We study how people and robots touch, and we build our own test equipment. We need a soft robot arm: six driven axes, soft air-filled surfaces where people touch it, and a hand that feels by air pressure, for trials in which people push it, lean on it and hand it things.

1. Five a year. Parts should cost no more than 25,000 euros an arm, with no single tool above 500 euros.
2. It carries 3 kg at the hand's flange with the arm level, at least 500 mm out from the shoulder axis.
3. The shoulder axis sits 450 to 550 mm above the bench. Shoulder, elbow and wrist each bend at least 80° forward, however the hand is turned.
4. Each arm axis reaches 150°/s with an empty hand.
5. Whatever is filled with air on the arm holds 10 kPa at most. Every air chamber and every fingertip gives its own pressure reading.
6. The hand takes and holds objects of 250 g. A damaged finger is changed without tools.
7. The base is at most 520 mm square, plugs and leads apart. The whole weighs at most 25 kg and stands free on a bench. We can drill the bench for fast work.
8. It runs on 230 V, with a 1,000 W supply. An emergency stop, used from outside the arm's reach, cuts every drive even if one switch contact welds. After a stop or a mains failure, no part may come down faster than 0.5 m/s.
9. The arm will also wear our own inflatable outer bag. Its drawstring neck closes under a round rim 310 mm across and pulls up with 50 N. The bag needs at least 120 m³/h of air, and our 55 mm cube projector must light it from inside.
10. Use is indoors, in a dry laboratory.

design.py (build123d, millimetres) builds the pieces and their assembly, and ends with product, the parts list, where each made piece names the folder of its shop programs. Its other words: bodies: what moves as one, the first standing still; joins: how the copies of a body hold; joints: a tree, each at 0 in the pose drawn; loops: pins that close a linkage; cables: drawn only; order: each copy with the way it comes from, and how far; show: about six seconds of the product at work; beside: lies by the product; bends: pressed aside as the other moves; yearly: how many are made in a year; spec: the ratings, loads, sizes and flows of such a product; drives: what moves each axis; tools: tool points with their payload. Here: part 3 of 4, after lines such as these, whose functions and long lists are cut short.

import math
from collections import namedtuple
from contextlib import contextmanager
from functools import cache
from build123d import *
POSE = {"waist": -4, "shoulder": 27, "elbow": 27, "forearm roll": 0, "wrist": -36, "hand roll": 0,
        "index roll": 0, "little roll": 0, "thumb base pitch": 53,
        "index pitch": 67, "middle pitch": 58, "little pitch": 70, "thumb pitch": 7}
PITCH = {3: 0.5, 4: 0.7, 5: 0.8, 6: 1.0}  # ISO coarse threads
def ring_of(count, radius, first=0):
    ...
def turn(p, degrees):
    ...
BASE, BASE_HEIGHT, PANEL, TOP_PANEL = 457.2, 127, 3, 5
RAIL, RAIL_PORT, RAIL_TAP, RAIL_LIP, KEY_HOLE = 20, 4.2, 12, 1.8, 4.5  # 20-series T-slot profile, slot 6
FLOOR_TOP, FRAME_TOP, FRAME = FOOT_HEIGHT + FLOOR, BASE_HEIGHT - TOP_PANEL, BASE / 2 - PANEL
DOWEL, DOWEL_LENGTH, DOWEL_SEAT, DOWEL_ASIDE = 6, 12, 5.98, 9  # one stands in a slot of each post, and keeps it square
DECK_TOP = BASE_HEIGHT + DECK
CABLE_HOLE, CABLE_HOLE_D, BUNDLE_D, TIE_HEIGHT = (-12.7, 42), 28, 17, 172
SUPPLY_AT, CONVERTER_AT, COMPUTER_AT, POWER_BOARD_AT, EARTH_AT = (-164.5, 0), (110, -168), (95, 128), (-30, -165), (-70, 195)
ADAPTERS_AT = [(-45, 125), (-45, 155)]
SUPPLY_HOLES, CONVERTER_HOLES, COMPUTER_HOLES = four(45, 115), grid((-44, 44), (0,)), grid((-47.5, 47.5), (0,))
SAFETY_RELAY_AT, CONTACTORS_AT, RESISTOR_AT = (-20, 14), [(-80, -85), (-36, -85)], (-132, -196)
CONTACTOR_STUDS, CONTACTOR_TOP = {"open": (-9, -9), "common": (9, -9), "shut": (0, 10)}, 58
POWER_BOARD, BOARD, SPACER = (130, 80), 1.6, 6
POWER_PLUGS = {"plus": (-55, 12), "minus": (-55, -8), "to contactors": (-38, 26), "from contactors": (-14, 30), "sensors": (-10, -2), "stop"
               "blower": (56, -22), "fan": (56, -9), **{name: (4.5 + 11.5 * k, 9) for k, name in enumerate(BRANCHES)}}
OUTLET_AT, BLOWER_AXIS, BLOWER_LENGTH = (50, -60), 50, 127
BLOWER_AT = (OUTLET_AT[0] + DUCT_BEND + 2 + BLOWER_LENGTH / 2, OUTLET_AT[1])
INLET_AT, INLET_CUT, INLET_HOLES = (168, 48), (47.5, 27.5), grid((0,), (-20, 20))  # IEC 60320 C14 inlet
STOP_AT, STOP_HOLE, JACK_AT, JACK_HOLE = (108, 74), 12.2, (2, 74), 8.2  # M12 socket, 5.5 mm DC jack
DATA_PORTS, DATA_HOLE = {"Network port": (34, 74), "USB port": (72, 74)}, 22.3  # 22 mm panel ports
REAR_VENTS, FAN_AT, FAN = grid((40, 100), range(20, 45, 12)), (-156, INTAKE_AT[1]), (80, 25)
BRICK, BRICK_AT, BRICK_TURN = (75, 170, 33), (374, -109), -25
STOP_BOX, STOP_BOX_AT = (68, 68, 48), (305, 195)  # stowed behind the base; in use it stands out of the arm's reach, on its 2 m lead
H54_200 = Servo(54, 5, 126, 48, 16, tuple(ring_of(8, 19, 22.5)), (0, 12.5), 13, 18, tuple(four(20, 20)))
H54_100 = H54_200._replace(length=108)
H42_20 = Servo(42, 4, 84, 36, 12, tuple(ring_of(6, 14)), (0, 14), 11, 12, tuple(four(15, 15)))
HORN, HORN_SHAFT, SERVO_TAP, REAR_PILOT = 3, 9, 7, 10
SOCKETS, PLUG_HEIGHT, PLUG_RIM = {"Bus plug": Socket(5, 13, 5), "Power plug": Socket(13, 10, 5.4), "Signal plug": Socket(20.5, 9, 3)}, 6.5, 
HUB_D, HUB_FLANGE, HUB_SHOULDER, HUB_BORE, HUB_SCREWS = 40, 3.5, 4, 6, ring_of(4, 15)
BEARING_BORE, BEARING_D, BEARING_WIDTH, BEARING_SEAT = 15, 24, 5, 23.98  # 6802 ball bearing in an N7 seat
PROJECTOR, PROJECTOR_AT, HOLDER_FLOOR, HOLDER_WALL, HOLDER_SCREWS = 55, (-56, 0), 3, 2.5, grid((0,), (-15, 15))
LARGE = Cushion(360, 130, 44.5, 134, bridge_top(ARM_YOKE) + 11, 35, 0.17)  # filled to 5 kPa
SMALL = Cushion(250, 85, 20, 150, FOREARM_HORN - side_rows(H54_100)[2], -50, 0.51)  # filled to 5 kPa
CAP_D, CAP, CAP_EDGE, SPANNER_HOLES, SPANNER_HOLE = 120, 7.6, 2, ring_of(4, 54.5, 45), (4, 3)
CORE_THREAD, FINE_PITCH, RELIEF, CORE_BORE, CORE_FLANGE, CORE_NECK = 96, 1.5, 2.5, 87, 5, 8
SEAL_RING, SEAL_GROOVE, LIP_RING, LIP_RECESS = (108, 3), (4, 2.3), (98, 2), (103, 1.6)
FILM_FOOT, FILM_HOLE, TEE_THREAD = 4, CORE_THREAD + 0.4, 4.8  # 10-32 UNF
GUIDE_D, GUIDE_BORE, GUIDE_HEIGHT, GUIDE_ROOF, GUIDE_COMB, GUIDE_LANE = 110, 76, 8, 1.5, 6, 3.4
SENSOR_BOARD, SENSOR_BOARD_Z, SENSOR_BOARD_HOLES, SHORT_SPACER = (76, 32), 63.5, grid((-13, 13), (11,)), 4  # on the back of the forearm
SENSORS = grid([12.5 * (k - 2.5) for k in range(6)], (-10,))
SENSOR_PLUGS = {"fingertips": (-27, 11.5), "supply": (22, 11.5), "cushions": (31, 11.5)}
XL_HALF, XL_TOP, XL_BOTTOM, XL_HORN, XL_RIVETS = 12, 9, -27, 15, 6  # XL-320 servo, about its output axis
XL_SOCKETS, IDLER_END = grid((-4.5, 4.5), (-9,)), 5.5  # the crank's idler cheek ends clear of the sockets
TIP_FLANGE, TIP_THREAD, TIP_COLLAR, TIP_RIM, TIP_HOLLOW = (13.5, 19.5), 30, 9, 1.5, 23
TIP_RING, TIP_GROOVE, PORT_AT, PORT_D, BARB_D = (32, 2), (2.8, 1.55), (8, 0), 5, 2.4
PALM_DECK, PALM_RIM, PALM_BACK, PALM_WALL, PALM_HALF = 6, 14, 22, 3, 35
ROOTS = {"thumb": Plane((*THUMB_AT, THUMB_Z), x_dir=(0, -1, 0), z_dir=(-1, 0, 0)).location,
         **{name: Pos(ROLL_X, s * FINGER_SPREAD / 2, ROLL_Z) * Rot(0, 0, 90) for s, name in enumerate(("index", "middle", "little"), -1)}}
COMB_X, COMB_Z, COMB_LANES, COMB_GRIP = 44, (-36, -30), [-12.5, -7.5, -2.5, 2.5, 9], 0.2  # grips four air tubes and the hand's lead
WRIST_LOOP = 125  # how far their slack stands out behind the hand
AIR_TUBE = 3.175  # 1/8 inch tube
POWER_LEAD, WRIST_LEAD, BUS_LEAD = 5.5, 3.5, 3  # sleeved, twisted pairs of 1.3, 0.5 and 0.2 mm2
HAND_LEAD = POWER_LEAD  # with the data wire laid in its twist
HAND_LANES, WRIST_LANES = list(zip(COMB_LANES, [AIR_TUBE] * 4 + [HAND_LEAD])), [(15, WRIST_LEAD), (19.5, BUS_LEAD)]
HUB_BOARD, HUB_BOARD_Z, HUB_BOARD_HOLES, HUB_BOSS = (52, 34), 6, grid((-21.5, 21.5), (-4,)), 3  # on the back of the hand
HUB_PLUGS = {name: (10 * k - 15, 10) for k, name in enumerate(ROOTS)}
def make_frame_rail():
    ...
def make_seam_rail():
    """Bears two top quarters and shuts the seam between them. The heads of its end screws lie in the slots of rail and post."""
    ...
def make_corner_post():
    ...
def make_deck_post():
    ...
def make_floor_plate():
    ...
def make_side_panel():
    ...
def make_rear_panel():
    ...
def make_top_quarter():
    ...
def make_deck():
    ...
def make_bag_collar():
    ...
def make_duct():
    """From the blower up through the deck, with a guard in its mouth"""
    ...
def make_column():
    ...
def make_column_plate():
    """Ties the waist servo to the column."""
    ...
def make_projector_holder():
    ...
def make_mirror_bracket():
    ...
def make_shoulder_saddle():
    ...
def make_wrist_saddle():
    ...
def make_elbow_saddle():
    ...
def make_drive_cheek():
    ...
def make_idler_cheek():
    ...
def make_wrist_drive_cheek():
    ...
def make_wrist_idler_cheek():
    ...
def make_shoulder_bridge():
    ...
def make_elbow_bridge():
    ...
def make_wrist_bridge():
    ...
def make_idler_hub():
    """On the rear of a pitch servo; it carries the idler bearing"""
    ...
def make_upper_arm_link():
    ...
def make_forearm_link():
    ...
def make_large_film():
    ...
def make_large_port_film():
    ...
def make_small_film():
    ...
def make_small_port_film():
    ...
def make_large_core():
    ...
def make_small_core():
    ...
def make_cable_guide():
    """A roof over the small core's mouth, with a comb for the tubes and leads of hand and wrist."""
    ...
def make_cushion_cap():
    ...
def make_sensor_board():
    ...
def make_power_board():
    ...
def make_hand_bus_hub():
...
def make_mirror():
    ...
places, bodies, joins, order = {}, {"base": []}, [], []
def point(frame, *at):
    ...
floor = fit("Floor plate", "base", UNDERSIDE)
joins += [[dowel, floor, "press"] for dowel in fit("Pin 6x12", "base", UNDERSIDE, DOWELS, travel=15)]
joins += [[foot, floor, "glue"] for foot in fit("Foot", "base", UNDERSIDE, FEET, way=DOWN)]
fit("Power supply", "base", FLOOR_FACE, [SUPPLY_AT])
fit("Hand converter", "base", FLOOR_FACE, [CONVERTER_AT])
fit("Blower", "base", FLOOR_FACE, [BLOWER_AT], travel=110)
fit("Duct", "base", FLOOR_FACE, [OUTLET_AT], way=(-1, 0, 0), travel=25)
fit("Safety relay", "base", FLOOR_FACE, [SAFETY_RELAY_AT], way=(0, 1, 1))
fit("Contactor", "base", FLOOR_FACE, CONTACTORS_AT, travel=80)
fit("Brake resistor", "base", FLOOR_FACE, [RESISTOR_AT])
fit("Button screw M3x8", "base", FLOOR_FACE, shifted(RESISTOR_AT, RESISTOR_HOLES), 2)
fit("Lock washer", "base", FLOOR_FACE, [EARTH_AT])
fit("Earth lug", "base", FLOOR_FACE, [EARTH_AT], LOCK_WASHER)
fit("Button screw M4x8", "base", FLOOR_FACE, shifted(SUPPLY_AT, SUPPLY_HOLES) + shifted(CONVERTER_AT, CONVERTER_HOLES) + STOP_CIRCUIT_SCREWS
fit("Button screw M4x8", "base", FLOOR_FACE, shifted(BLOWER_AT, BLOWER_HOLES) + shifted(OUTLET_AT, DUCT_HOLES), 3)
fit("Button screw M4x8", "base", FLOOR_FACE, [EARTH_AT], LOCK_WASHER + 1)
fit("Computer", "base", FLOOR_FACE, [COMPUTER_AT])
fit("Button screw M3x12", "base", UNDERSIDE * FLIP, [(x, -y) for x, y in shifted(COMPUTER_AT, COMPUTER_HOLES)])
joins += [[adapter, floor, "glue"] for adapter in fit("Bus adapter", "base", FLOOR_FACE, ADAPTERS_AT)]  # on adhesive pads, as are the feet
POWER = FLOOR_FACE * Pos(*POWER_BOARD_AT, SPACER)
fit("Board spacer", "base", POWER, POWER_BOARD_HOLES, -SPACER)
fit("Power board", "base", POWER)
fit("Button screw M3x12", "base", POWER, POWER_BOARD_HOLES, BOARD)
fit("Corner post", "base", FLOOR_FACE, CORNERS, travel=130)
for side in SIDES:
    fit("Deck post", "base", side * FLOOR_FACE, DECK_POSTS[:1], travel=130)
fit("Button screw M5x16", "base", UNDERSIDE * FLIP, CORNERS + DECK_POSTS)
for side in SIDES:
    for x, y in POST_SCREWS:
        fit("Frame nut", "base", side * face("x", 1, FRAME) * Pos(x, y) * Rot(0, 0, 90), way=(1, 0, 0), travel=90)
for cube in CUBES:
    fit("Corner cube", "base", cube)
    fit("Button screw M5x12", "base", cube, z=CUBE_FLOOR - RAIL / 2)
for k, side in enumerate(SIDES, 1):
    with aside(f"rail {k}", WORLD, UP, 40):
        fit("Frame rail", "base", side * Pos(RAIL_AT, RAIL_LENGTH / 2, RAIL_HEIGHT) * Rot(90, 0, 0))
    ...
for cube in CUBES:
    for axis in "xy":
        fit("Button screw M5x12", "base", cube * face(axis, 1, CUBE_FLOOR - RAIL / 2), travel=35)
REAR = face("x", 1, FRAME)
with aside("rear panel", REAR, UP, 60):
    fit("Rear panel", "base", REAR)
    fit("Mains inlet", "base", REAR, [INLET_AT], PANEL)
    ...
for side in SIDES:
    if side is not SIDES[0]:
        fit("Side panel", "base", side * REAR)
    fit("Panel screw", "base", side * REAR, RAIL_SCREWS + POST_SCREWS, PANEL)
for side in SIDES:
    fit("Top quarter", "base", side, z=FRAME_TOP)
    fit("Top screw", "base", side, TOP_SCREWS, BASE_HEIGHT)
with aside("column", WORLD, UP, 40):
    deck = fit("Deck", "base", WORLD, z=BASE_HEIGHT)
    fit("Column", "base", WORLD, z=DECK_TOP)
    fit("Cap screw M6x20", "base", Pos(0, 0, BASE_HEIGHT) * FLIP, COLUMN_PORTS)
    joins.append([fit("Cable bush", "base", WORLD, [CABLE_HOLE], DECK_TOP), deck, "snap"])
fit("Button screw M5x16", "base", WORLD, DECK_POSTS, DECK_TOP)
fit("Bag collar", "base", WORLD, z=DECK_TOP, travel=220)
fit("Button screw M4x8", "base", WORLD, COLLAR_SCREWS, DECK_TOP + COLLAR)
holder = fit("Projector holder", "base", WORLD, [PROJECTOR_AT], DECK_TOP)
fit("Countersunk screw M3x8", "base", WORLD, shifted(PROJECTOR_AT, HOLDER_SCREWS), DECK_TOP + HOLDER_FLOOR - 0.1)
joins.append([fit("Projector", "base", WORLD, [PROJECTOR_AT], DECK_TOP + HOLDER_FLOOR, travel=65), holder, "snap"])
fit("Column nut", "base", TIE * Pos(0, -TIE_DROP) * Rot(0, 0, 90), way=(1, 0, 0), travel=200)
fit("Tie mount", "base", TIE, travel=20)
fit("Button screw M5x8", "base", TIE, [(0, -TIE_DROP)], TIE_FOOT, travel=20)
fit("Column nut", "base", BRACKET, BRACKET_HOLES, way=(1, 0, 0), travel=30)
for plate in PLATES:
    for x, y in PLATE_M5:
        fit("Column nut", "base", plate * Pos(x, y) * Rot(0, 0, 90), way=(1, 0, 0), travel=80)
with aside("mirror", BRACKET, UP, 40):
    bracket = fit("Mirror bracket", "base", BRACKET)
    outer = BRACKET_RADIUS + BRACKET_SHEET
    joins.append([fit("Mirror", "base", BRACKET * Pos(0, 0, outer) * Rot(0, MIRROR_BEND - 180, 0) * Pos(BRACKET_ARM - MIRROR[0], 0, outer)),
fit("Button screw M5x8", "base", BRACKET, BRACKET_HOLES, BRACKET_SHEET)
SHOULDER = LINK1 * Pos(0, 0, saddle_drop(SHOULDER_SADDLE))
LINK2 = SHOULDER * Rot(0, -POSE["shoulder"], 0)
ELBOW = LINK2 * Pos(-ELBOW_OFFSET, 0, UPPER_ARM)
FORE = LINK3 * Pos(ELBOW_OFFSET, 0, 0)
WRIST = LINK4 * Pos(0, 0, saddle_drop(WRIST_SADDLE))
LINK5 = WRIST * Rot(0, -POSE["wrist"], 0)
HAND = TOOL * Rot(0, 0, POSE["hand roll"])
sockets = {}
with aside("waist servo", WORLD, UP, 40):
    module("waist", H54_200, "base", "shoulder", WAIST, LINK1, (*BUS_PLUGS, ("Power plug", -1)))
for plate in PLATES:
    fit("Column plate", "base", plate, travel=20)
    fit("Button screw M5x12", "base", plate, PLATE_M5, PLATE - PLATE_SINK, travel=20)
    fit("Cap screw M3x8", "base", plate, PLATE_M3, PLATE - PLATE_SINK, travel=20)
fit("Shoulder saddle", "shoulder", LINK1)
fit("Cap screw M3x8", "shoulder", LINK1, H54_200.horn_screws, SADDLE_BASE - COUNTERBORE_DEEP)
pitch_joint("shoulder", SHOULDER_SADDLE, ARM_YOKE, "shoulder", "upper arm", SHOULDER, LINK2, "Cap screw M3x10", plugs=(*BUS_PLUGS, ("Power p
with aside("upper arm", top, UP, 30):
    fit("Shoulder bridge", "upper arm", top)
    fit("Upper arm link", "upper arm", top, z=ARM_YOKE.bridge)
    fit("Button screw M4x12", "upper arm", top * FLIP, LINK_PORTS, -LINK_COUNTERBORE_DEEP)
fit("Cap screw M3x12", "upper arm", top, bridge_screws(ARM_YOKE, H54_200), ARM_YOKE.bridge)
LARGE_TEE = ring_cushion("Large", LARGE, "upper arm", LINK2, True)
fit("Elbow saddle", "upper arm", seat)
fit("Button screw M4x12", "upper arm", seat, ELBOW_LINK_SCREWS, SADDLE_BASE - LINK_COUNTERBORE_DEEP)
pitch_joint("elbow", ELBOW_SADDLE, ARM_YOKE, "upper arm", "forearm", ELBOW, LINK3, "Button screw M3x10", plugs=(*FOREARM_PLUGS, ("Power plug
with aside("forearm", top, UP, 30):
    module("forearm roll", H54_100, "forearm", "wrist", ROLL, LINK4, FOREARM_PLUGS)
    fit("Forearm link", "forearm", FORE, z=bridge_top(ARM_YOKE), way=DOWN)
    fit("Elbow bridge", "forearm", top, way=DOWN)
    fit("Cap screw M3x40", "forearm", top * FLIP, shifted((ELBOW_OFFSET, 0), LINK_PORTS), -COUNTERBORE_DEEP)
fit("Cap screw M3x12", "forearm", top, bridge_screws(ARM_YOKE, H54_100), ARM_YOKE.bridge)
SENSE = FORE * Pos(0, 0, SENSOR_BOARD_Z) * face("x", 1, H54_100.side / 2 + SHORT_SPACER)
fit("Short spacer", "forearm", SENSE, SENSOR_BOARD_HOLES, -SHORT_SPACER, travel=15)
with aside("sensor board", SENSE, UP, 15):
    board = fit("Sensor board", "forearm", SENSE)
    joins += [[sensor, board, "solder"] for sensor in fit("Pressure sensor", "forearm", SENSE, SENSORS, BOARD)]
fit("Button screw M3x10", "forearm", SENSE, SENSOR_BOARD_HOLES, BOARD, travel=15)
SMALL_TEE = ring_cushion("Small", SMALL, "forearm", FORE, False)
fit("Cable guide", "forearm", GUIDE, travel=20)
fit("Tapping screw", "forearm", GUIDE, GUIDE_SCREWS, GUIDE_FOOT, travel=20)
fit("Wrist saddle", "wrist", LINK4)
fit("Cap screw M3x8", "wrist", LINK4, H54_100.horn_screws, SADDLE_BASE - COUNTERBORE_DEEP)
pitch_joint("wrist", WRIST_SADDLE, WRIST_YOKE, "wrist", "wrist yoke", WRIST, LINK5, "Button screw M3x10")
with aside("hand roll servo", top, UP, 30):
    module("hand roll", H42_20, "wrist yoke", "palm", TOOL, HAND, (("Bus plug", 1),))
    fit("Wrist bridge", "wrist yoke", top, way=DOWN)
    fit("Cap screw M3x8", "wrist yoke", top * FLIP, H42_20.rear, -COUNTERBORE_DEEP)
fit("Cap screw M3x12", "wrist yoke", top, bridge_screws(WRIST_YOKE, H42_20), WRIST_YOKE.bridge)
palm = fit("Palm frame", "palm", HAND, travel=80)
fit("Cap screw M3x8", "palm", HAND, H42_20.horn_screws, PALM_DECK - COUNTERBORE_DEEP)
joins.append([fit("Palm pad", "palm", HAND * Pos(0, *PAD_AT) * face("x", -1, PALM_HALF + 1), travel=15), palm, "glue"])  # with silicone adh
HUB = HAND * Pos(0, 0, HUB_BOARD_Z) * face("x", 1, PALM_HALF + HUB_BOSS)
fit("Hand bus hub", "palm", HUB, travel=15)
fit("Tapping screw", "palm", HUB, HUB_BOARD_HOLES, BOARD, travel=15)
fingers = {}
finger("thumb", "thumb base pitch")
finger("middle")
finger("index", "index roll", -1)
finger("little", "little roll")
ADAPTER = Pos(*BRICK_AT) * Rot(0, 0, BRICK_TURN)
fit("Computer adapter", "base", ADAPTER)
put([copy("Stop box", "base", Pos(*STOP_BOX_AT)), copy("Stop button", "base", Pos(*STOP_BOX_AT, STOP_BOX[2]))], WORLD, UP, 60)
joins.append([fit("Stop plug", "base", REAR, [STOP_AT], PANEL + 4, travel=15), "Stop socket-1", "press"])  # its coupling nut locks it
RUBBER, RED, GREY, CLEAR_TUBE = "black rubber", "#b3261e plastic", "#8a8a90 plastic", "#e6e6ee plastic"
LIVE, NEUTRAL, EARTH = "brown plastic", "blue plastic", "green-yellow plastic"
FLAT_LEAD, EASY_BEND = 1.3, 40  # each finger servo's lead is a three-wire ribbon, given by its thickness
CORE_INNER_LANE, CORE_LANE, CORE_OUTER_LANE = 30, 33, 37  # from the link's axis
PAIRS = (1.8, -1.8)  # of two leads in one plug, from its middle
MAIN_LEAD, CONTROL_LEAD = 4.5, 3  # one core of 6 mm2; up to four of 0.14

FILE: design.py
# Rails
#   230 V, 5 A: mains inlet with switch and fuse, to the power supply; earth to its own screw in the floor plate.
#   24 V, limited to 41 A: power supply to the power board, and through two 80 A contactors in series to its five branch fuses,
#     in 6 mm2 on 85 A terminals. The drives take 35 A together.
#   7.4 V, limited to 10 A: hand converter, from the drives' 24 V through a 5 A fuse.
#   5 V, 0.2 A, isolated: converter on the power board, from the drives' 24 V, so that the sensors go off with the servos.
#   12 V, 3 A, and the stop circuit's 24 V: through a 3 A fuse that the stop button leaves on.
#   19 V, 6 A: the adapter on the table, by the DC jack to the computer, which starts when it is plugged in.
#   5 V, 2 A: the computer's USB, to the projector and the bus adapters.
# Loads
#   Six arm servos, each with its own driver and two encoders and no brake, on one RS-485 chain from the first bus adapter:
#     waist, 9.3 A, and shoulder, 9.3 A: each a 15 A fuse, 1.3 mm2 and a 13 A power plug;
#     elbow and forearm roll, 5.5 A each: one 15 A fuse, 1.3 mm2 and 13 A power plugs;
#     wrist and hand roll, 1.5 A each: one 4 A fuse and 0.5 mm2, into the wrist's bus plug.
#   Seven finger servos (1.1 A each), each with its own driver and potentiometer: 1.3 mm2 from the converter by the second bus adapter
#     to the hub, which keeps 7 V with all of them stalled, and gives each finger a 2.5 A resetting fuse.
#   Six pressure sensors: 5 V lead to the sensor board; four outputs of 3 V at most to the forearm servo's analogue port, two to the elbow servo's.
#   Stop button: both contacts go to the safety relay. It tells the computer at once, which halts the arm, and a second later drops both
#     contactors, which cut all thirteen servos; it resets only if their auxiliary contacts show both open.
#     After a stop or a mains failure each contactor lays the drives' rail on the brake resistor, also when the other is welded. The motors then brake through
#     their drivers' diodes, and the level arm with its full load sinks at about 30 degrees a second.
#   Blower (2.5 A) and fan (0.2 A): 12 V leads from the power board.
cables = []


def way(body, frame, *corners):
    return [(body, Vector(point(frame, *at))) for at in corners]


def cable(d, finish, *ways):
    """Runs from corner to corner, and takes each in the widest bend that fits."""
    on, corners = zip(*sum(ways, []))
    legs = [b - a for a, b in zip(corners, corners[1:])]
    halves = [0, *[math.tan(math.radians(a.get_angle(b)) / 2) for a, b in zip(legs, legs[1:])], 0]
    room = [0.95 * leg.length / max(a + b, 0.01) for leg, a, b in zip(legs, halves, halves[1:])]
    through = [(on[0], corners[0], legs[0])]
    for k, (before, after) in enumerate(zip(legs, legs[1:]), 1):
        cut = max(halves[k] * min(room[k - 1], room[k], EASY_BEND), 0.1)
        through += [(on[k], corners[k] - before.normalized() * cut, before), (on[k], corners[k] + after.normalized() * cut, after)]
    through.append((on[-1], corners[-1], legs[-1]))
    cables.append({"d": d, "finish": finish, "through": [[body, [round(v, 2) for v in at], [round(v, 4) for v in heading.normalized()]] for body, at, heading in through]})


def in_base(*corners, at=(0, 0)):
    return way("base", Pos(*at), *corners)


def from_servo(body, joint, s, side, clear, plug="Bus plug", aside=0):
    """Out of a servo's plug, at one side or at the back (0), and so far straight on. On a pitch servo, side -1 leads down, inside the bridge's sweep."""
    edge = SOCKETS[plug].wide / 2 + PLUG_RIM
    sideways, backward = [(s * PLUG_HEIGHT / 2, side * y, aside) for y in (edge, edge + clear)], [(s * x, 0, aside) for x in (PLUG_HEIGHT, PLUG_HEIGHT + clear)]
    return way(body, sockets[joint, plug, s], *(sideways if side else backward))


def from_power_board(plug, rise):
    return way("base", POWER, (*POWER_PLUGS[plug], BOARD), (*POWER_PLUGS[plug], rise))


def from_contactor(k, stud, *outward):
    x, y = CONTACTOR_STUDS[stud]
    return in_base(*[(x + f * outward[0], y + f * outward[1], FLOOR_TOP + CONTACTOR_TOP + 6) for f in (3 / math.hypot(*outward), 1)], at=CONTACTORS_AT[k])


def from_sensor_board(at, start, clear):
    return way("forearm", SENSE, (*at, BOARD + start), (*at, BOARD + start + clear))


def from_rear(at, deep, clear, aside=0):
    return way("base", REAR, (at[0] + aside, at[1], -deep), (at[0] + aside, at[1], -deep - clear))


def from_computer(x, z, clear):
    return in_base((x, -55.5, z), (x, -55.5 - clear, z), at=COMPUTER_AT)


def up_the_deck(lane, foot):
    """Through the bush, and through the tie on the column that takes the pull."""
    x, y = [*ring_of(6, 5.6, 30), (0, 0)][lane]
    return in_base(*[(x, y, z) for z in (foot, FRAME_TOP, TIE_HEIGHT + 4, TIE_HEIGHT + 20)], at=CABLE_HOLE)


# In the base: mains and supplies
for finish, k in ((LIVE, 0), (NEUTRAL, 1)):
    cable(2.8, finish, from_rear(INLET_AT, 27, 25, 8 * k - 12), in_base((160, 190 + 4 * k, 72)), in_base((10 - 10 * k, 190 + 4 * k, 26), (10 - 10 * k, 140, 22), (10 - 10 * k, 120, 22), at=SUPPLY_AT))
cable(2.8, EARTH, from_rear(INLET_AT, 27, 20, 12), in_base((160, 196, 30)), in_base((60, 0, FLOOR_TOP + 2.3), (16, 0, FLOOR_TOP + 2.3), at=EARTH_AT))
cable(2.8, EARTH, in_base((10, 0, FLOOR_TOP + 4.5), (10, 0, FLOOR_TOP + 24), at=EARTH_AT), in_base((20, 160, 22), (20, 120, 22), at=SUPPLY_AT))
for finish, pole, s in ((RED, "plus", 1), (RUBBER, "minus", -1)):
    cable(MAIN_LEAD, finish, in_base((8 * s, -120, 22), (8 * s, -150 + 4 * s, 22), (30, -163 + 8 * s, 62), at=SUPPLY_AT), from_power_board(pole, 46)[::-1])
cable(4, RUBBER, from_power_board("converter", 40), in_base((-52, 12, 56), (-58, 18, 24), (-37, 18, 24), at=CONVERTER_AT))
cable(3, RUBBER, from_power_board("blower", 50), in_base((120, -186, 66)), in_base((0, -66, BLOWER_AXIS + FLOOR_TOP), (0, -43, BLOWER_AXIS + FLOOR_TOP), at=BLOWER_AT))
cable(3, RUBBER, from_power_board("fan", 70), in_base((150, -186, 86)), from_rear(FAN_AT, FAN[1], 20, -39)[::-1])
cable(POWER_LEAD, RUBBER, in_base((-25, 37, 20), (-25, 58, 20), at=CONVERTER_AT), in_base((30, -104, 20), (22, -56, 39), (22, 116, 39)), in_base((14, 0, 62), (14, 0, 25), at=ADAPTERS_AT[1]))

# The stop circuit
cable(MAIN_LEAD, RED, from_power_board("to contactors", 50), from_contactor(0, "open", 0, -24)[::-1])
cable(MAIN_LEAD, RED, from_contactor(0, "common", 9, 0)[:1], from_contactor(1, "open", -9, 0)[:1])
cable(MAIN_LEAD, RED, from_contactor(1, "common", 0, -20), from_power_board("from contactors", 48)[::-1])
# Joins the two resting contacts, above the lead that runs on to the resistor
cable(3, RED, in_base(*[(x, CONTACTOR_STUDS["shut"][1], FLOOR_TOP + CONTACTOR_TOP + 10) for x in (3, CONTACTORS_AT[1][0] - CONTACTORS_AT[0][0] - 3)], at=CONTACTORS_AT[0]))
cable(3, RED, from_contactor(1, "shut", -16, 14), in_base((-112, -58, 74), (-176, -150, 74), (-182, -200, 50)), in_base((-50, 0, FLOOR_TOP + 8), (-32, 0, FLOOR_TOP + 8), at=RESISTOR_AT))
cable(3, RUBBER, in_base((30, 0, FLOOR_TOP + 9.5), (30, 0, FLOOR_TOP + 28), at=RESISTOR_AT), in_base((-18, -168, 26), (-18, -140, 22), (-18, -120, 22), at=SUPPLY_AT))
for (x, y), aside in zip(CONTACTORS_AT, (12, -8)):
    cable(CONTROL_LEAD, GREY, in_base((x + aside, y + 18.5, 26), (x + aside, SAFETY_RELAY_AT[1] - 49, 26)))
cable(3, GREY, from_power_board("stop", 72), in_base((-102, -120, 86), (-102, -70, 56), (-96, -22, 26)), in_base((-60, -36, 26), at=SAFETY_RELAY_AT))
cable(CONTROL_LEAD, GREY, from_rear(STOP_AT, 13, 44), in_base((166, 60, 30), (150, 18, 20)), in_base((60, 4, 28), at=SAFETY_RELAY_AT))
cable(CONTROL_LEAD, GREY, in_base((60, 26, 28), at=SAFETY_RELAY_AT), from_computer(-20, 28, 32.5)[::-1])
coil = [(*turn((-62, -62), 90 * k), 3 + 1.5 * k) for k in range(13)]
cable(5, RUBBER, in_base((-34, 0, 8), (-62, 0, 3), *coil, at=STOP_BOX_AT), in_base((275, 70, 12), (300, -30, 14), (318, -90, 66), (304, -40, 128), (300, 8, 140), (318, 70, 90)), way("base", REAR, (*STOP_AT, 78), (*STOP_AT, PANEL + 38)))

# The computer
for x, y in ADAPTERS_AT:
    cable(3, RUBBER, in_base((x + 24, y, 18), (COMPUTER_AT[0] - 57.5, y, 18)))
cable(4.8, RUBBER, way("base", ADAPTER, (0, BRICK[1] / 2, 16), (0, BRICK[1] / 2 + 45, 16)), in_base((345, 50, 30), (296, -40, 40), (290, -150, 70), (290, -75, 142), (290, -10, 165), (290, 30, 125)),
      way("base", REAR, (*JACK_AT, 60), (*JACK_AT, PANEL - 7)))
cable(3, RUBBER, from_rear(JACK_AT, 12, 100), from_computer(5, 46, 30)[::-1])
for at, x in zip(DATA_PORTS.values(), (25, 42)):
    cable(4, GREY, from_rear(at, 27, 22), from_computer(x, 46, 30)[::-1])
cable(4, RUBBER, from_computer(-40, 46, 30), in_base((-40, 20, 46)), in_base((-9.4, 0, 70), (-9.4, 0, DECK_TOP + 25), at=CABLE_HOLE), in_base((0, 56, DECK_TOP + 25), (0, PROJECTOR / 2, DECK_TOP + 25), at=PROJECTOR_AT))

# The supply leads of waist and shoulder, and the arm's bus, in open loops from servo to servo
cable(POWER_LEAD, RUBBER, from_power_board("waist", 72), in_base((-24, -104, 94)), up_the_deck(3, 94), in_base((-54, 44, 282), (-22, 46, 312), (-74, 42, 330), (-74, 30, 387), (-30, 46, 392)),
      from_servo("base", "waist", -1, 1, 40, "Power plug")[::-1])
cable(POWER_LEAD, RUBBER, from_power_board("shoulder", 40), in_base((-14, -122, 60), (-14, -60, 60), (6, 20, 56)), up_the_deck(0, 62), in_base((52, 62, 270), (116, 112, 380)), from_servo("shoulder", "shoulder", 1, -1, 44, "Power plug")[::-1])
cable(BUS_LEAD, RUBBER, in_base((0, 0, 25), (0, 0, 60), at=ADAPTERS_AT[0]), up_the_deck(2, 85), in_base((-58, 54, 290)), from_servo("base", "waist", -1, 0, 22)[::-1])
cable(BUS_LEAD, RUBBER, from_servo("base", "waist", 1, 0, 24), in_base((76, 74, 358), (30, 42, 396), (-40, 44, 402)), way("shoulder", SHOULDER, (-104, 52, -72), (-78, 56, -34)), from_servo("shoulder", "shoulder", -1, -1, 30)[::-1])
cable(BUS_LEAD, RUBBER, from_servo("shoulder", "shoulder", 1, -1, 29), way("shoulder", SHOULDER, (8, 80, -37)), way("upper arm", LINK2, (-30, 90, 58), (-CORE_LANE - 2, 0, 58), (-CORE_LANE - 2, 0, 170), (-CORE_LANE, 0, 200)),
      way("upper arm", ELBOW, (-72, 6, -42), (-84, 50, -36)), from_servo("upper arm", "elbow", -1, -1, 26)[::-1])
cable(BUS_LEAD, RUBBER, from_servo("upper arm", "elbow", 1, -1, 25), way("upper arm", ELBOW, (22, 70, -33)), way("forearm", FORE, (-16, 72, 50), (14, 58, 84)), from_servo("forearm", "forearm roll", 1, 1, 32)[::-1])
cable(POWER_LEAD, RUBBER, from_servo("upper arm", "elbow", 1, -1, 36, "Power plug"), way("upper arm", ELBOW, (8, 80, -44), (-76, 92, -14)), way("forearm", FORE, (-60, 84, 72)),
      from_servo("forearm", "forearm roll", -1, 1, 36, "Power plug")[::-1])


def to_the_elbow(k):
    """The long leads: up the column's far side, across the shoulder on its axis, and through the large core."""
    lane, y = 58 + 6.5 * k, 17 - 6.5 * k
    return (in_base((8, lane - 20, 320), (26, lane, 372), (-36, lane, 412)) + way("shoulder", SHOULDER, (-66, lane + 12, -62), (-10, lane + 31, -36))
            + way("upper arm", LINK2, (12 + 7 * k, lane + 26, 68 - 5.5 * k), (CORE_LANE, y, 68 - 5.5 * k), (CORE_LANE, y, 86), (CORE_LANE, y, 174 + 5.5 * k), (CORE_LANE, y, 192 + 5.5 * k)))


def past_the_elbow(k):
    """On, under the elbow servo, and across its axis outside the idler cheek."""
    return way("upper arm", ELBOW, (60, 70 + 8 * k, -54 + 5.5 * k), (10, 72 + 7 * k, -4)) + way("forearm", FORE, (-10, 72 + 7 * k, 56))


def through_the_guide(y):
    """Up the small core, in which it slides, and out under the cable guide's roof."""
    top = SMALL.centre + SMALL.seat + CORE_NECK + GUIDE_LANE
    outward = [(GUIDE_D / 2 - GUIDE_COMB, top), (GUIDE_D / 2 + 8, top), (GUIDE_D / 2 + 24, top + 21)]
    return way("forearm", FORE, (CORE_OUTER_LANE, y, 124), (CORE_INNER_LANE, y, 150), (CORE_INNER_LANE, y, top), *[(math.sqrt(r * r - y * y), y, z) for r, z in outward])


def past_the_wrist(k):
    """In a loop behind the wrist, with slack for its three axes at their ends together, and into the comb on the hand."""
    y = COMB_LANES[k]
    return (through_the_guide(y) + way("wrist", WRIST, (146 - y, y + 74, -8), (138 - y, y + WRIST_LOOP, -10))
            + way("wrist yoke", LINK5, (76 - y, y + WRIST_LOOP, 100), (84 - y, y + 70, 100))
            + way("palm", HAND, *[(COMB_X, y, z) for z in (COMB_Z[0] - 36, COMB_Z[0], COMB_Z[1])]))


def from_the_wrist(s, k):
    """Its plugs take the 24 V pair and the bus pair side by side. They leave downward, to pass under the bridge."""
    return from_servo("wrist", "wrist", s, -1, 18.5, aside=PAIRS[k])


def to_the_wrist(k):
    return through_the_guide(WRIST_LANES[k][0]) + way("wrist", WRIST, (112 - 3 * k, 76 + k, 5 * k), (76 - 2 * k, 96 + 2 * k, -2 + 4 * k), (48 - 2 * k, 38 - PAIRS[k], -25)) + from_the_wrist(1, k)[::-1]


# The supplies of elbow and wrist, hand bus, sensor supply and signals
cable(POWER_LEAD, RUBBER, from_power_board("elbow", 58), in_base((-15, -104, 82)), up_the_deck(4, 100), to_the_elbow(0), way("upper arm", ELBOW, (60, 58, -54), (0, 45, -50)), from_servo("upper arm", "elbow", -1, -1, 42, "Power plug")[::-1])
cable(2.5, RUBBER, from_power_board("sensors", 30), in_base((-58, -120, 48), (-58, -50, 48), (-12, 10, 70)), up_the_deck(5, 72), to_the_elbow(1), past_the_elbow(1), from_sensor_board(SENSOR_PLUGS["supply"], 0, 24)[::-1])
cable(WRIST_LEAD, RUBBER, from_power_board("wrist", 72), in_base((-48, -100, 88), (-40, 10, 80)), up_the_deck(6, 78), to_the_elbow(2), past_the_elbow(2), way("forearm", FORE, (CORE_OUTER_LANE, 52, 100), (CORE_OUTER_LANE, WRIST_LANES[0][0], 100)), to_the_wrist(0))
cable(BUS_LEAD, RUBBER, from_servo("forearm", "forearm roll", -1, 1, 30), way("forearm", FORE, (-8, 41, 92), (CORE_OUTER_LANE, 44, 107), (CORE_OUTER_LANE, WRIST_LANES[1][0], 107)), to_the_wrist(1))
for k, (_, d) in enumerate(WRIST_LANES):
    cable(d, RUBBER, from_the_wrist(-1, k), way("wrist", WRIST, (0, 60 - 1.4 * PAIRS[k], -25.5), (30, 76 + 5 * k, 0)), from_servo("wrist yoke", "hand roll", 1, 1, 52 + 5 * k, aside=-PAIRS[k])[::-1])
cable(HAND_LEAD, RUBBER, in_base((0, 0, 25), (0, 0, 70), at=ADAPTERS_AT[1]), up_the_deck(1, 74), to_the_elbow(3), past_the_elbow(3), way("forearm", FORE, (CORE_OUTER_LANE, 60, 90), (CORE_OUTER_LANE, COMB_LANES[4], 90)),
      past_the_wrist(4), way("palm", HUB, (COMB_LANES[4], 2 - HUB_BOARD[1] / 2, COMB_X - PALM_HALF - HUB_BOSS)))
cable(2.5, RED, from_sensor_board(SENSOR_PLUGS["fingertips"], 0, 18), way("forearm", FORE, (48, -34, 94)), from_servo("forearm", "forearm roll", 1, -1, 26, "Signal plug")[::-1])
cable(2, RED, from_sensor_board(SENSOR_PLUGS["cushions"], 0, 15), way("forearm", FORE, (40, 56, 60), (-6, 72, 30)), way("upper arm", ELBOW, (34, 68, -28), (42, 40, -27)), from_servo("upper arm", "elbow", 1, -1, 16, "Signal plug")[::-1])


def from_finger_servo(body, frame, k):
    x, z = XL_SOCKETS[k]
    return way(body, frame, (x, 2 - XL_HALF, z), (x, -XL_HALF - 9, z))


for name, (root, mount, proximal, distal, knuckle) in fingers.items():
    pitch_lead, (u, v) = from_finger_servo(knuckle, mount, 1) + way(knuckle, mount, (26, -20, -6), (54, -19, -8)), HUB_PLUGS[name]
    hub = way("palm", HUB, (u, v + 15, BOARD + 1), (u, v + 6, BOARD + 1))
    if name == "middle":
        cable(FLAT_LEAD, GREY, pitch_lead, hub)
        continue
    cable(FLAT_LEAD, GREY, pitch_lead, from_finger_servo("palm", root, 0)[::-1])
    cable(FLAT_LEAD, GREY, from_finger_servo("palm", root, 1), way("palm", HAND, (10, -70, -60), (42, -38, -10), (41, -31, 26)) if name == "thumb" else [], hub)

# Air tubes, from the fingertips and the cushions to their sensors
for name, (root, mount, proximal, distal, knuckle) in fingers.items():
    k, y = list(ROOTS).index(name), ROOTS[name].position.Y
    back = [(COMB_X, COMB_LANES[k], -17), (48, -66, -16), (-10, -124, -62)] if name == "thumb" else [(COMB_X, COMB_LANES[k], -24), (56, COMB_LANES[k], -6), (58, y, 58)]
    cable(AIR_TUBE, CLEAR_TUBE, from_sensor_board(SENSORS[k], 7, 17), way("forearm", FORE, (56, COMB_LANES[k], 92), (CORE_OUTER_LANE, COMB_LANES[k], 110)), past_the_wrist(k), way("palm", HAND, *back), way(knuckle, mount, (34, 0, 12)),
          way(name + " proximal", proximal, (24, 0, 34)), way(name + " distal", distal, (*PORT_AT, -10), (*PORT_AT, TIP_FLANGE[0] - 4)))
cable(AIR_TUBE, CLEAR_TUBE, from_sensor_board(SENSORS[4], 7, 22), way("forearm", FORE, (64, 56, 64), (22, 104, 70)), way("forearm", SMALL_TEE, (0, -30, 6), (0, -7, 6)))
# The large cushion's tube crosses the elbow: its sideways loop pays out as the elbow bends
cable(AIR_TUBE, CLEAR_TUBE, from_sensor_board(SENSORS[5], 7, 16), way("forearm", FORE, (62, 100, 46)), way("upper arm", ELBOW, (96, 90, 14), (122, 20, -6)), way("upper arm", LARGE_TEE, (0, -40, 6), (0, -7, 6)))

if __name__ == "__main__":
    assembly = Compound(children=[
        *[at * make_floor_plate() for at in places["Floor plate"]],  # Floor plate
        *[at * make_corner_post() for at in places["Corner post"]],  # Corner post
        *[at * make_deck_post() for at in places["Deck post"]],  # Deck post
        *[at * make_frame_rail() for at in places["Frame rail"]],  # Frame rail
        *[at * make_seam_rail() for at in places["Seam rail"]],  # Seam rail
        *[at * make_side_panel() for at in places["Side panel"]],  # Side panel
        *[at * make_rear_panel() for at in places["Rear panel"]],  # Rear panel
        *[at * make_top_quarter() for at in places["Top quarter"]],  # Top quarter
        *[at * make_deck() for at in places["Deck"]],  # Deck
        *[at * make_bag_collar() for at in places["Bag collar"]],  # Bag collar
        *[at * make_duct() for at in places["Duct"]],  # Duct
        *[at * make_power_board() for at in places["Power board"]],  # Power board
        *[at * make_column() for at in places["Column"]],  # Column
        *[at * make_column_plate() for at in places["Column plate"]],  # Column plate
        *[at * make_projector_holder() for at in places["Projector holder"]],  # Projector holder
        *[at * make_mirror_bracket() for at in places["Mirror bracket"]],  # Mirror bracket
        *[at * make_shoulder_saddle() for at in places["Shoulder saddle"]],  # Shoulder saddle
        *[at * make_elbow_saddle() for at in places["Elbow saddle"]],  # Elbow saddle
        *[at * make_wrist_saddle() for at in places["Wrist saddle"]],  # Wrist saddle
        *[at * make_drive_cheek() for at in places["Drive cheek"]],  # Drive cheek
        *[at * make_idler_cheek() for at in places["Idler cheek"]],  # Idler cheek
        *[at * make_wrist_drive_cheek() for at in places["Wrist drive cheek"]],  # Wrist drive cheek
        *[at * make_wrist_idler_cheek() for at in places["Wrist idler cheek"]],  # Wrist idler cheek
        *[at * make_shoulder_bridge() for at in places["Shoulder bridge"]],  # Shoulder bridge
        *[at * make_elbow_bridge() for at in places["Elbow bridge"]],  # Elbow bridge
        *[at * make_wrist_bridge() for at in places["Wrist bridge"]],  # Wrist bridge
        *[at * make_idler_hub() for at in places["Idler hub"]],  # Idler hub
        *[at * make_upper_arm_link() for at in places["Upper arm link"]],  # Upper arm link
        *[at * make_forearm_link() for at in places["Forearm link"]],  # Forearm link
        *[at * make_large_core() for at in places["Large core"]],  # Large core
        *[at * make_small_core() for at in places["Small core"]],  # Small core
        *[at * make_cushion_cap() for at in places["Cushion cap"]],  # Cushion cap
        *[at * make_cable_guide() for at in places["Cable guide"]],  # Cable guide
        *[at * make_large_film() for at in places["Large film"]],  # Large film
        *[at * make_large_port_film() for at in places["Large port film"]],  # Large port film
        *[at * make_small_film() for at in places["Small film"]],  # Small film
        *[at * make_small_port_film() for at in places["Small port film"]],  # Small port film
        *[at * make_sensor_board() for at in places["Sensor board"]],  # Sensor board
        *[at * make_hand_bus_hub() for at in places["Hand bus hub"]],  # Hand bus hub
        *[at * make_palm_frame() for at in places["Palm frame"]],  # Palm frame
        *[at * make_palm_pad() for at in places["Palm pad"]],  # Palm pad
        *[at * make_finger_base() for at in places["Finger base"]],  # Finger base
        *[at * make_middle_base() for at in places["Middle base"]],  # Middle base
        *[at * make_servo_mount() for at in places["Servo mount"]],  # Servo mount
        *[at * make_proximal_link() for at in places["Proximal link"]],  # Proximal link
        *[at * make_soft_flank() for at in places["Soft flank"]],  # Soft flank
        *[at * make_rocker() for at in places["Rocker"]],  # Rocker
        *[at * make_distal_link() for at in places["Distal link"]],  # Distal link
        *[at * make_port_gasket() for at in places["Port gasket"]],  # Port gasket
        *[at * make_tip_collar() for at in places["Tip collar"]],  # Tip collar
        *[at * make_fingertip() for at in places["Fingertip"]],  # Fingertip
        *[at * make_servo_case(H54_200) for at in places["Servo 200 W"]],  # Servo 200 W
        *[at * make_servo_horn(H54_200) for at in places["Servo 200 W horn"]],  # Servo 200 W horn
        *[at * make_servo_case(H54_100) for at in places["Servo 100 W"]],  # Servo 100 W
        *[at * make_servo_horn(H54_100) for at in places["Servo 100 W horn"]],  # Servo 100 W horn
        *[at * make_servo_case(H42_20) for at in places["Servo 20 W"]],  # Servo 20 W
        *[at * make_servo_horn(H42_20) for at in places["Servo 20 W horn"]],  # Servo 20 W horn
        *[at * make_finger_servo() for at in places["Finger servo"]],  # Finger servo
        *[at * make_finger_horn() for at in places["Finger servo horn"]],  # Finger servo horn
        *[at * make_sleeve(17.9, BEARING_BORE, BEARING_WIDTH) for at in places["Bearing inner ring"]],  # Bearing inner ring
        *[at * make_sleeve(BEARING_D, 18, BEARING_WIDTH) for at in places["Bearing outer ring"]],  # Bearing outer ring
        *[at * make_plug("Bus plug") for at in places["Bus plug"]],  # Bus plug
        *[at * make_plug("Power plug") for at in places["Power plug"]],  # Power plug
        *[at * make_plug("Signal plug") for at in places["Signal plug"]],  # Signal plug
        *[at * make_pressure_sensor() for at in places["Pressure sensor"]],  # Pressure sensor
        *[at * make_o_ring(*SEAL_RING) for at in places["Seal ring"]],  # Seal ring
        *[at * make_o_ring(*LIP_RING) for at in places["Lip ring"]],  # Lip ring
        *[at * make_o_ring(*TIP_RING) for at in places["Tip ring"]],  # Tip ring
        *[at * make_tee() for at in places["Tee"]],  # Tee
        *[at * make_flange_nut() for at in places["Flange nut"]],  # Flange nut
        *[at * make_fill_plug() for at in places["Fill plug"]],  # Fill plug
        *[at * make_relief_valve() for at in places["Relief valve"]],  # Relief valve
        *[at * make_barb() for at in places["Barb"]],  # Barb
        *[at * make_rivet() for at in places["Rivet"]],  # Rivet
        *[at * make_pin(12) for at in places["Pin 3x12"]],  # Pin 3x12
        *[at * make_pin(14) for at in places["Pin 3x14"]],  # Pin 3x14
        *[at * make_pin(36) for at in places["Pin 3x36"]],  # Pin 3x36
        *[at * make_pin(DOWEL_LENGTH, DOWEL) for at in places["Pin 6x12"]],  # Pin 6x12
        *[at * make_projector() for at in places["Projector"]],  # Projector
        *[at * make_mirror() for at in places["Mirror"]],  # Mirror
        *[at * make_supply() for at in places["Power supply"]],  # Power supply
        *[at * make_converter() for at in places["Hand converter"]],  # Hand converter
        *[at * make_computer() for at in places["Computer"]],  # Computer
        *[at * make_case(*BRICK, 5) for at in places["Computer adapter"]],  # Computer adapter
        *[at * make_case(48, 18, 15, 2) for at in places["Bus adapter"]],  # Bus adapter
        *[at * make_blower() for at in places["Blower"]],  # Blower
        *[at * make_mains_inlet() for at in places["Mains inlet"]],  # Mains inlet
        *[at * make_stop_button() for at in places["Stop button"]],  # Stop button
        *[at * make_case(*STOP_BOX, 6) for at in places["Stop box"]],  # Stop box
        *[at * make_stop_plug() for at in places["Stop plug"]],  # Stop plug
        *[at * make_panel_socket(12, 17, 4, 16, (8, 8, 4)) for at in places["Stop socket"]],  # Stop socket
        *[at * make_safety_relay() for at in places["Safety relay"]],  # Safety relay
        *[at * make_contactor() for at in places["Contactor"]],  # Contactor
        *[at * make_brake_resistor() for at in places["Brake resistor"]],  # Brake resistor
        *[at * make_panel_socket(8, 11, 2, 15, (5.6, 5.6, 2.8)) for at in places["DC jack"]],  # DC jack
        *[at * make_panel_socket(22, 29, 3, 30, (12, 9, 0.5)) for at in places["Network port"]],  # Network port
        *[at * make_panel_socket(22, 29, 3, 30, (12.5, 5, 0.5)) for at in places["USB port"]],  # USB port
        *[at * make_nut(8, 11, 3) for at in places["Socket nut M8"]],  # Socket nut M8
        *[at * make_nut(12, 17, 4) for at in places["Socket nut M12"]],  # Socket nut M12
        *[at * make_nut(22, 27, 5) for at in places["Socket nut M22"]],  # Socket nut M22
        *[at * make_fan() for at in places["Fan"]],  # Fan
        *[at * make_cable_bush() for at in places["Cable bush"]],  # Cable bush
        *[at * make_earth_lug() for at in places["Earth lug"]],  # Earth lug
        *[at * make_sleeve(8, 4.3, LOCK_WASHER) for at in places["Lock washer"]],  # Lock washer
        *[at * make_tie_mount() for at in places["Tie mount"]],  # Tie mount
        *[at * make_fan_guard() for at in places["Fan guard"]],  # Fan guard
        *[at * make_sleeve(5.5, 3.2, SPACER) for at in places["Board spacer"]],  # Board spacer
        *[at * make_sleeve(5.5, 3.2, SHORT_SPACER) for at in places["Short spacer"]],  # Short spacer
        *[at * make_corner_cube() for at in places["Corner cube"]],  # Corner cube
        *[at * make_t_nut(3, RAIL_LIP, 9.5, 5.7, 4.9, 13, 6.1) for at in places["Frame nut"]],  # Frame nut
        *[at * make_t_nut(5, 2.2, 13, 6.3, 6.6, 16, 8.2) for at in places["Column nut"]],  # Column nut
        *[at * make_foot() for at in places["Foot"]],  # Foot
        *[at * make_nut(3, 5.5, 2.4) for at in places["Nut M3"]],  # Nut M3
        *[at * make_screw("ISO4762", 3, 8) for at in places["Cap screw M3x8"]],  # Cap screw M3x8
        *[at * make_screw("ISO4762", 3, 10) for at in places["Cap screw M3x10"]],  # Cap screw M3x10
        *[at * make_screw("ISO4762", 3, 12) for at in places["Cap screw M3x12"]],  # Cap screw M3x12
        *[at * make_screw("ISO4762", 3, 40) for at in places["Cap screw M3x40"]],  # Cap screw M3x40
        *[at * make_screw("ISO4762", 6, 20) for at in places["Cap screw M6x20"]],  # Cap screw M6x20
        *[at * make_screw("ISO7380", 3, 8) for at in places["Button screw M3x8"]],  # Button screw M3x8
        *[at * make_screw("ISO7380", 3, 10) for at in places["Button screw M3x10"]],  # Button screw M3x10
        *[at * make_screw("ISO7380", 3, 12) for at in places["Button screw M3x12"]],  # Button screw M3x12
        *[at * make_screw("ISO7380", 3, 35) for at in places["Button screw M3x35"]],  # Button screw M3x35
        *[at * make_screw("ISO7380", 3, 10) for at in places["Top screw"]],  # Top screw
        *[at * make_screw("ISO7380", 3, 8) for at in places["Panel screw"]],  # Panel screw
        *[at * make_screw("ISO7380", 4, 8) for at in places["Button screw M4x8"]],  # Button screw M4x8
        *[at * make_screw("ISO7380", 4, 12) for at in places["Button screw M4x12"]],  # Button screw M4x12
        *[at * make_screw("ISO7380", 5, 8) for at in places["Button screw M5x8"]],  # Button screw M5x8
        *[at * make_screw("ISO7380", 5, 12) for at in places["Button screw M5x12"]],  # Button screw M5x12
        *[at * make_screw("ISO7380", 5, 16) for at in places["Button screw M5x16"]],  # Button screw M5x16
        *[at * make_screw("ISO10642", 3, 8) for at in places["Countersunk screw M3x8"]],  # Countersunk screw M3x8
        *[at * make_tapping_screw() for at in places["Tapping screw"]],  # Tapping screw
    ])

ALU, PROFILE = "aluminium 6061-T6", "aluminium 6063-T6"
BLACK, DARK_STEEL, FRAME_RED = "#1c1c20 anodised", "blackened steel", "#5c2c3a anodised"
STOP_STATION = "latching emergency stop button in its box, 24 V, two normally closed contacts"
WHITE, MILKY, CREAM = "#f2f1f7 plastic", "#dedde9 plastic", "#dfe0c6 plastic"


def made(folder, material, finish, **more):
    return {"folder": folder, "material": material, "finish": finish, **more}


def bought(name, finish, material, grams, **more):
    return {"bought": name, "finish": finish, "material": material, "grams": grams, **more}


def thread(male, d, start, end, pitch=None):
    return {"male": male, "d": d, "pitch": pitch or PITCH[d], "from": list(start), "to": list(end)}


def tapped_at(at, start, end, axis="z"):
    spot = lambda u, v, w: {"x": (w, u, v), "y": (u, w, v), "z": (u, v, w)}[axis]
    return [thread(False, 3, spot(u, v, start), spot(u, v, end)) for u, v in at]


def case_threads(servo):
    sides = [t for axis in "xy" for s in (-1, 1) for t in tapped_at(servo_side_holes(servo, axis), s * servo.side / 2, s * (servo.side / 2 - SERVO_TAP), axis)]
    return sides + tapped_at([*servo.rear, *HUB_SCREWS], -servo.length, SERVO_TAP - servo.length)


def core_threads(size):
    return [thread(True, CORE_THREAD, (0, 0, s * (size.seat + RELIEF)), (0, 0, s * (size.seat + CORE_NECK)), FINE_PITCH) for s in (-1, 1)]


def move(seconds, **angles):
    return {"move": {name.replace("_", " "): angle - POSE[name.replace("_", " ")] for name, angle in angles.items()}, "seconds": seconds}


product = {
    "name": "Soft six-axis research arm with ring cushions and an air-sensing hand",
    "yearly": 5,
    "pieces": {
        "Floor plate": made("floor_plate", ALU, "aluminium"),
        "Corner post": made("corner_post", PROFILE, FRAME_RED),
        "Deck post": made("deck_post", PROFILE, "aluminium"),
        "Frame rail": made("frame_rail", PROFILE, FRAME_RED),
        "Seam rail": made("seam_rail", PROFILE, FRAME_RED),
        "Side panel": made("side_panel", "acrylic", WHITE),
        "Rear panel": made("rear_panel", "acrylic", WHITE),
        "Top quarter": made("top_quarter", "acrylic", WHITE),
        "Deck": made("deck", ALU, "aluminium"),
        "Bag collar": made("bag_collar", ALU, "aluminium"),
        "Duct": made("duct", "PA12", "#8c8c94 plastic"),
        "Power board": made("power_board", "FR4", "green plastic"),
        "Column": made("column", PROFILE, "aluminium"),
        "Column plate": made("column_plate", ALU, "aluminium"),
        "Projector holder": made("projector_holder", "PA12", "black plastic"),
        "Mirror bracket": made("mirror_bracket", "aluminium 5052-H32", BLACK),
        "Shoulder saddle": made("shoulder_saddle", ALU, BLACK),
        "Elbow saddle": made("elbow_saddle", ALU, BLACK),
        "Wrist saddle": made("wrist_saddle", ALU, BLACK),
        "Drive cheek": made("drive_cheek", ALU, BLACK),
        "Idler cheek": made("idler_cheek", ALU, BLACK),
        "Wrist drive cheek": made("wrist_drive_cheek", ALU, BLACK),
        "Wrist idler cheek": made("wrist_idler_cheek", ALU, BLACK),
        "Shoulder bridge": made("shoulder_bridge", ALU, BLACK),
        "Elbow bridge": made("elbow_bridge", ALU, BLACK),
        "Wrist bridge": made("wrist_bridge", ALU, BLACK),
        "Idler hub": made("idler_hub", ALU, BLACK),
        "Upper arm link": made("upper_arm_link", PROFILE, BLACK),
        "Forearm link": made("forearm_link", PROFILE, BLACK),
        "Large core": made("large_core", "resin", WHITE, threads=core_threads(LARGE)),
        "Small core": made("small_core", "resin", WHITE, threads=core_threads(SMALL)),
        "Cushion cap": made("cushion_cap", "acetal (POM)", WHITE, threads=[thread(False, CORE_THREAD, (0, 0, LIP_RECESS[1]), (0, 0, CAP), FINE_PITCH)]),
        "Cable guide": made("cable_guide", "resin", WHITE),
        "Large film": made("large_film", "PVC", MILKY, flexible=True),  # all four are soft and translucent
        "Large port film": made("large_port_film", "PVC", MILKY, flexible=True),
        "Small film": made("small_film", "PVC", MILKY, flexible=True),
        "Small port film": made("small_port_film", "PVC", MILKY, flexible=True),
        "Sensor board": made("sensor_board", "FR4", "black plastic"),
        "Hand bus hub": made("hand_bus_hub", "FR4", "black plastic"),
        "Palm frame": made("palm_frame", "resin", WHITE),
        "Palm pad": made("palm_pad", "silicone", CREAM),
        "Finger base": made("finger_base", "resin", WHITE),
        "Middle base": made("middle_base", "resin", WHITE),
        "Servo mount": made("servo_mount", "resin", WHITE),
        "Proximal link": made("proximal_link", "resin", WHITE),
        "Soft flank": made("soft_flank", "rubber", CREAM),
        "Rocker": made("rocker", "resin", WHITE),
        "Distal link": made("distal_link", "resin", WHITE, threads=[thread(True, TIP_THREAD, (0, 0, TIP_FLANGE[1] + RELIEF), (0, 0, TIP_FLANGE[1] + TIP_COLLAR), FINE_PITCH)]),
        "Port gasket": made("port_gasket", "rubber", "black rubber"),
        "Tip collar": made("tip_collar", "ABS", CREAM, threads=[thread(False, TIP_THREAD, (0, 0, 0), (0, 0, TIP_COLLAR), FINE_PITCH)]),
        "Fingertip": made("fingertip", "rubber", CREAM),
        "Servo 200 W": bought("Dynamixel Pro H54-200 servo actuator 24 V 200 W, cycloidal 502:1", BLACK, "aluminium", 775, threads=case_threads(H54_200)),
        "Servo 200 W horn": bought("Dynamixel Pro H54-200 servo actuator 24 V 200 W, cycloidal 502:1", BLACK, "aluminium", 80, threads=tapped_at(H54_200.horn_screws, 0, -SERVO_TAP)),
        "Servo 100 W": bought("Dynamixel Pro H54-100 servo actuator 24 V 100 W, cycloidal 502:1", BLACK, "aluminium", 655, threads=case_threads(H54_100)),
        "Servo 100 W horn": bought("Dynamixel Pro H54-100 servo actuator 24 V 100 W, cycloidal 502:1", BLACK, "aluminium", 80, threads=tapped_at(H54_100.horn_screws, 0, -SERVO_TAP)),
        "Servo 20 W": bought("Dynamixel Pro H42-20 servo actuator 24 V 20 W, cycloidal 304:1", BLACK, "aluminium", 300, threads=case_threads(H42_20)),
        "Servo 20 W horn": bought("Dynamixel Pro H42-20 servo actuator 24 V 20 W, cycloidal 304:1", BLACK, "aluminium", 40, threads=tapped_at(H42_20.horn_screws, 0, -SERVO_TAP)),
        "Finger servo": bought("Dynamixel XL-320 servo 7.4 V, gears 238:1", "#c9c9ce plastic", "ABS", 15.7),
        "Finger servo horn": bought("Dynamixel XL-320 servo 7.4 V, gears 238:1", "#3c3c42 plastic", "ABS", 1),
        "Bearing inner ring": {"bought": "BEARING 6802"},
        "Bearing outer ring": {"bought": "BEARING 6802"},
        "Bus plug": bought("keyed 4-pin servo plug, RS-485 and 24 V 3 A", "black plastic", "PA6", 2),
        "Power plug": bought("keyed 2-pin power plug, 4.2 mm pitch, 24 V 13 A", "black plastic", "PA6", 2),
        "Signal plug": bought("keyed 6-pin plug for the analogue port", WHITE, "PA6", 1),
        "Pressure sensor": bought("gauge pressure sensor ABPMANN005PGAA5, 34.5 kPa, 5 V, barbed port", "#b9b4a4 plastic", "PA6", 0.4),
        "Seal ring": {"bought": "ORING 108x3"},
        "Lip ring": {"bought": "ORING 98x2"},
        "Tip ring": {"bought": "ORING 32x2"},
        "Tee": bought("tee fitting, two 1/16 inch barbs and a 10-32 leg", WHITE, "PA6", 0.4, threads=[thread(True, TEE_THREAD, (0, 0, 0), (0, 0, -6.5), 0.8)]),
        "Flange nut": bought("nylon flange nut 10-32", WHITE, "PA6", 0.2, threads=[thread(False, TEE_THREAD, (0, 0, 0), (0, 0, -4), 0.8)]),
        "Fill plug": bought("push-on silicone cap for a 1/16 inch barb", WHITE, "silicone", 0.1),
        "Relief valve": bought("spring-loaded relief valve cartridge 8 mm, opens at 8 kPa", "black plastic", "PA6", 0.6),
        "Barb": bought("straight fitting, 1/16 inch barbs", WHITE, "PA6", 0.1),
        "Rivet": bought("plastic snap rivet 4 x 5 with spreading pin, grip 3.7", "#55555c plastic", "PA6", 0.1, flexible=True),  # its four legs, 0.8 thick, spring through the hole
        "Pin 3x12": {"bought": "ISO2338 3x12"},
        "Pin 3x14": {"bought": "ISO2338 3x14"},
        "Pin 3x36": {"bought": "ISO2338 3x36"},
        "Pin 6x12": {"bought": "ISO2338 6x12"},
        "Projector": bought("cube pico projector 5 V 10 W", "aluminium", "aluminium", 190),
        "Mirror": bought("front-surface mirror 56 x 50 x 2", "chrome", "glass", 14),
        "Power supply": bought("enclosed fanless power supply 230 V to 24 V 1000 W, with terminal covers", "aluminium", "aluminium", 1740),
        "Hand converter": bought("step-down converter 24 V to 7.4 V, limited to 10 A", "aluminium", "aluminium", 280),
        "Computer": bought("mini computer 19 V 65 W with digital inputs and outputs", "#3c3c42 plastic", "ABS", 600, threads=tapped_at(COMPUTER_HOLES, 0, 8)),
        "Computer adapter": bought("desktop power adapter 19 V 120 W", "black plastic", "PC", 520),
        "Bus adapter": bought("USB to RS-485 and TTL servo bus adapter with 10 A power hub", "#55555c plastic", "ABS", 9),
        "Blower": bought("in-line blower 12 V 30 W, 3 inch, 153 m3/h", WHITE, "PP", 340),
        "Mains inlet": bought("IEC C14 inlet 250 V 10 A with switch, fuse and insulating boot", "black plastic", "PA6", 35),
        "Stop button": bought(STOP_STATION, "#c0281e plastic", "PA6", 45),
        "Stop box": bought(STOP_STATION, "#e2c01c plastic", "PC", 110),
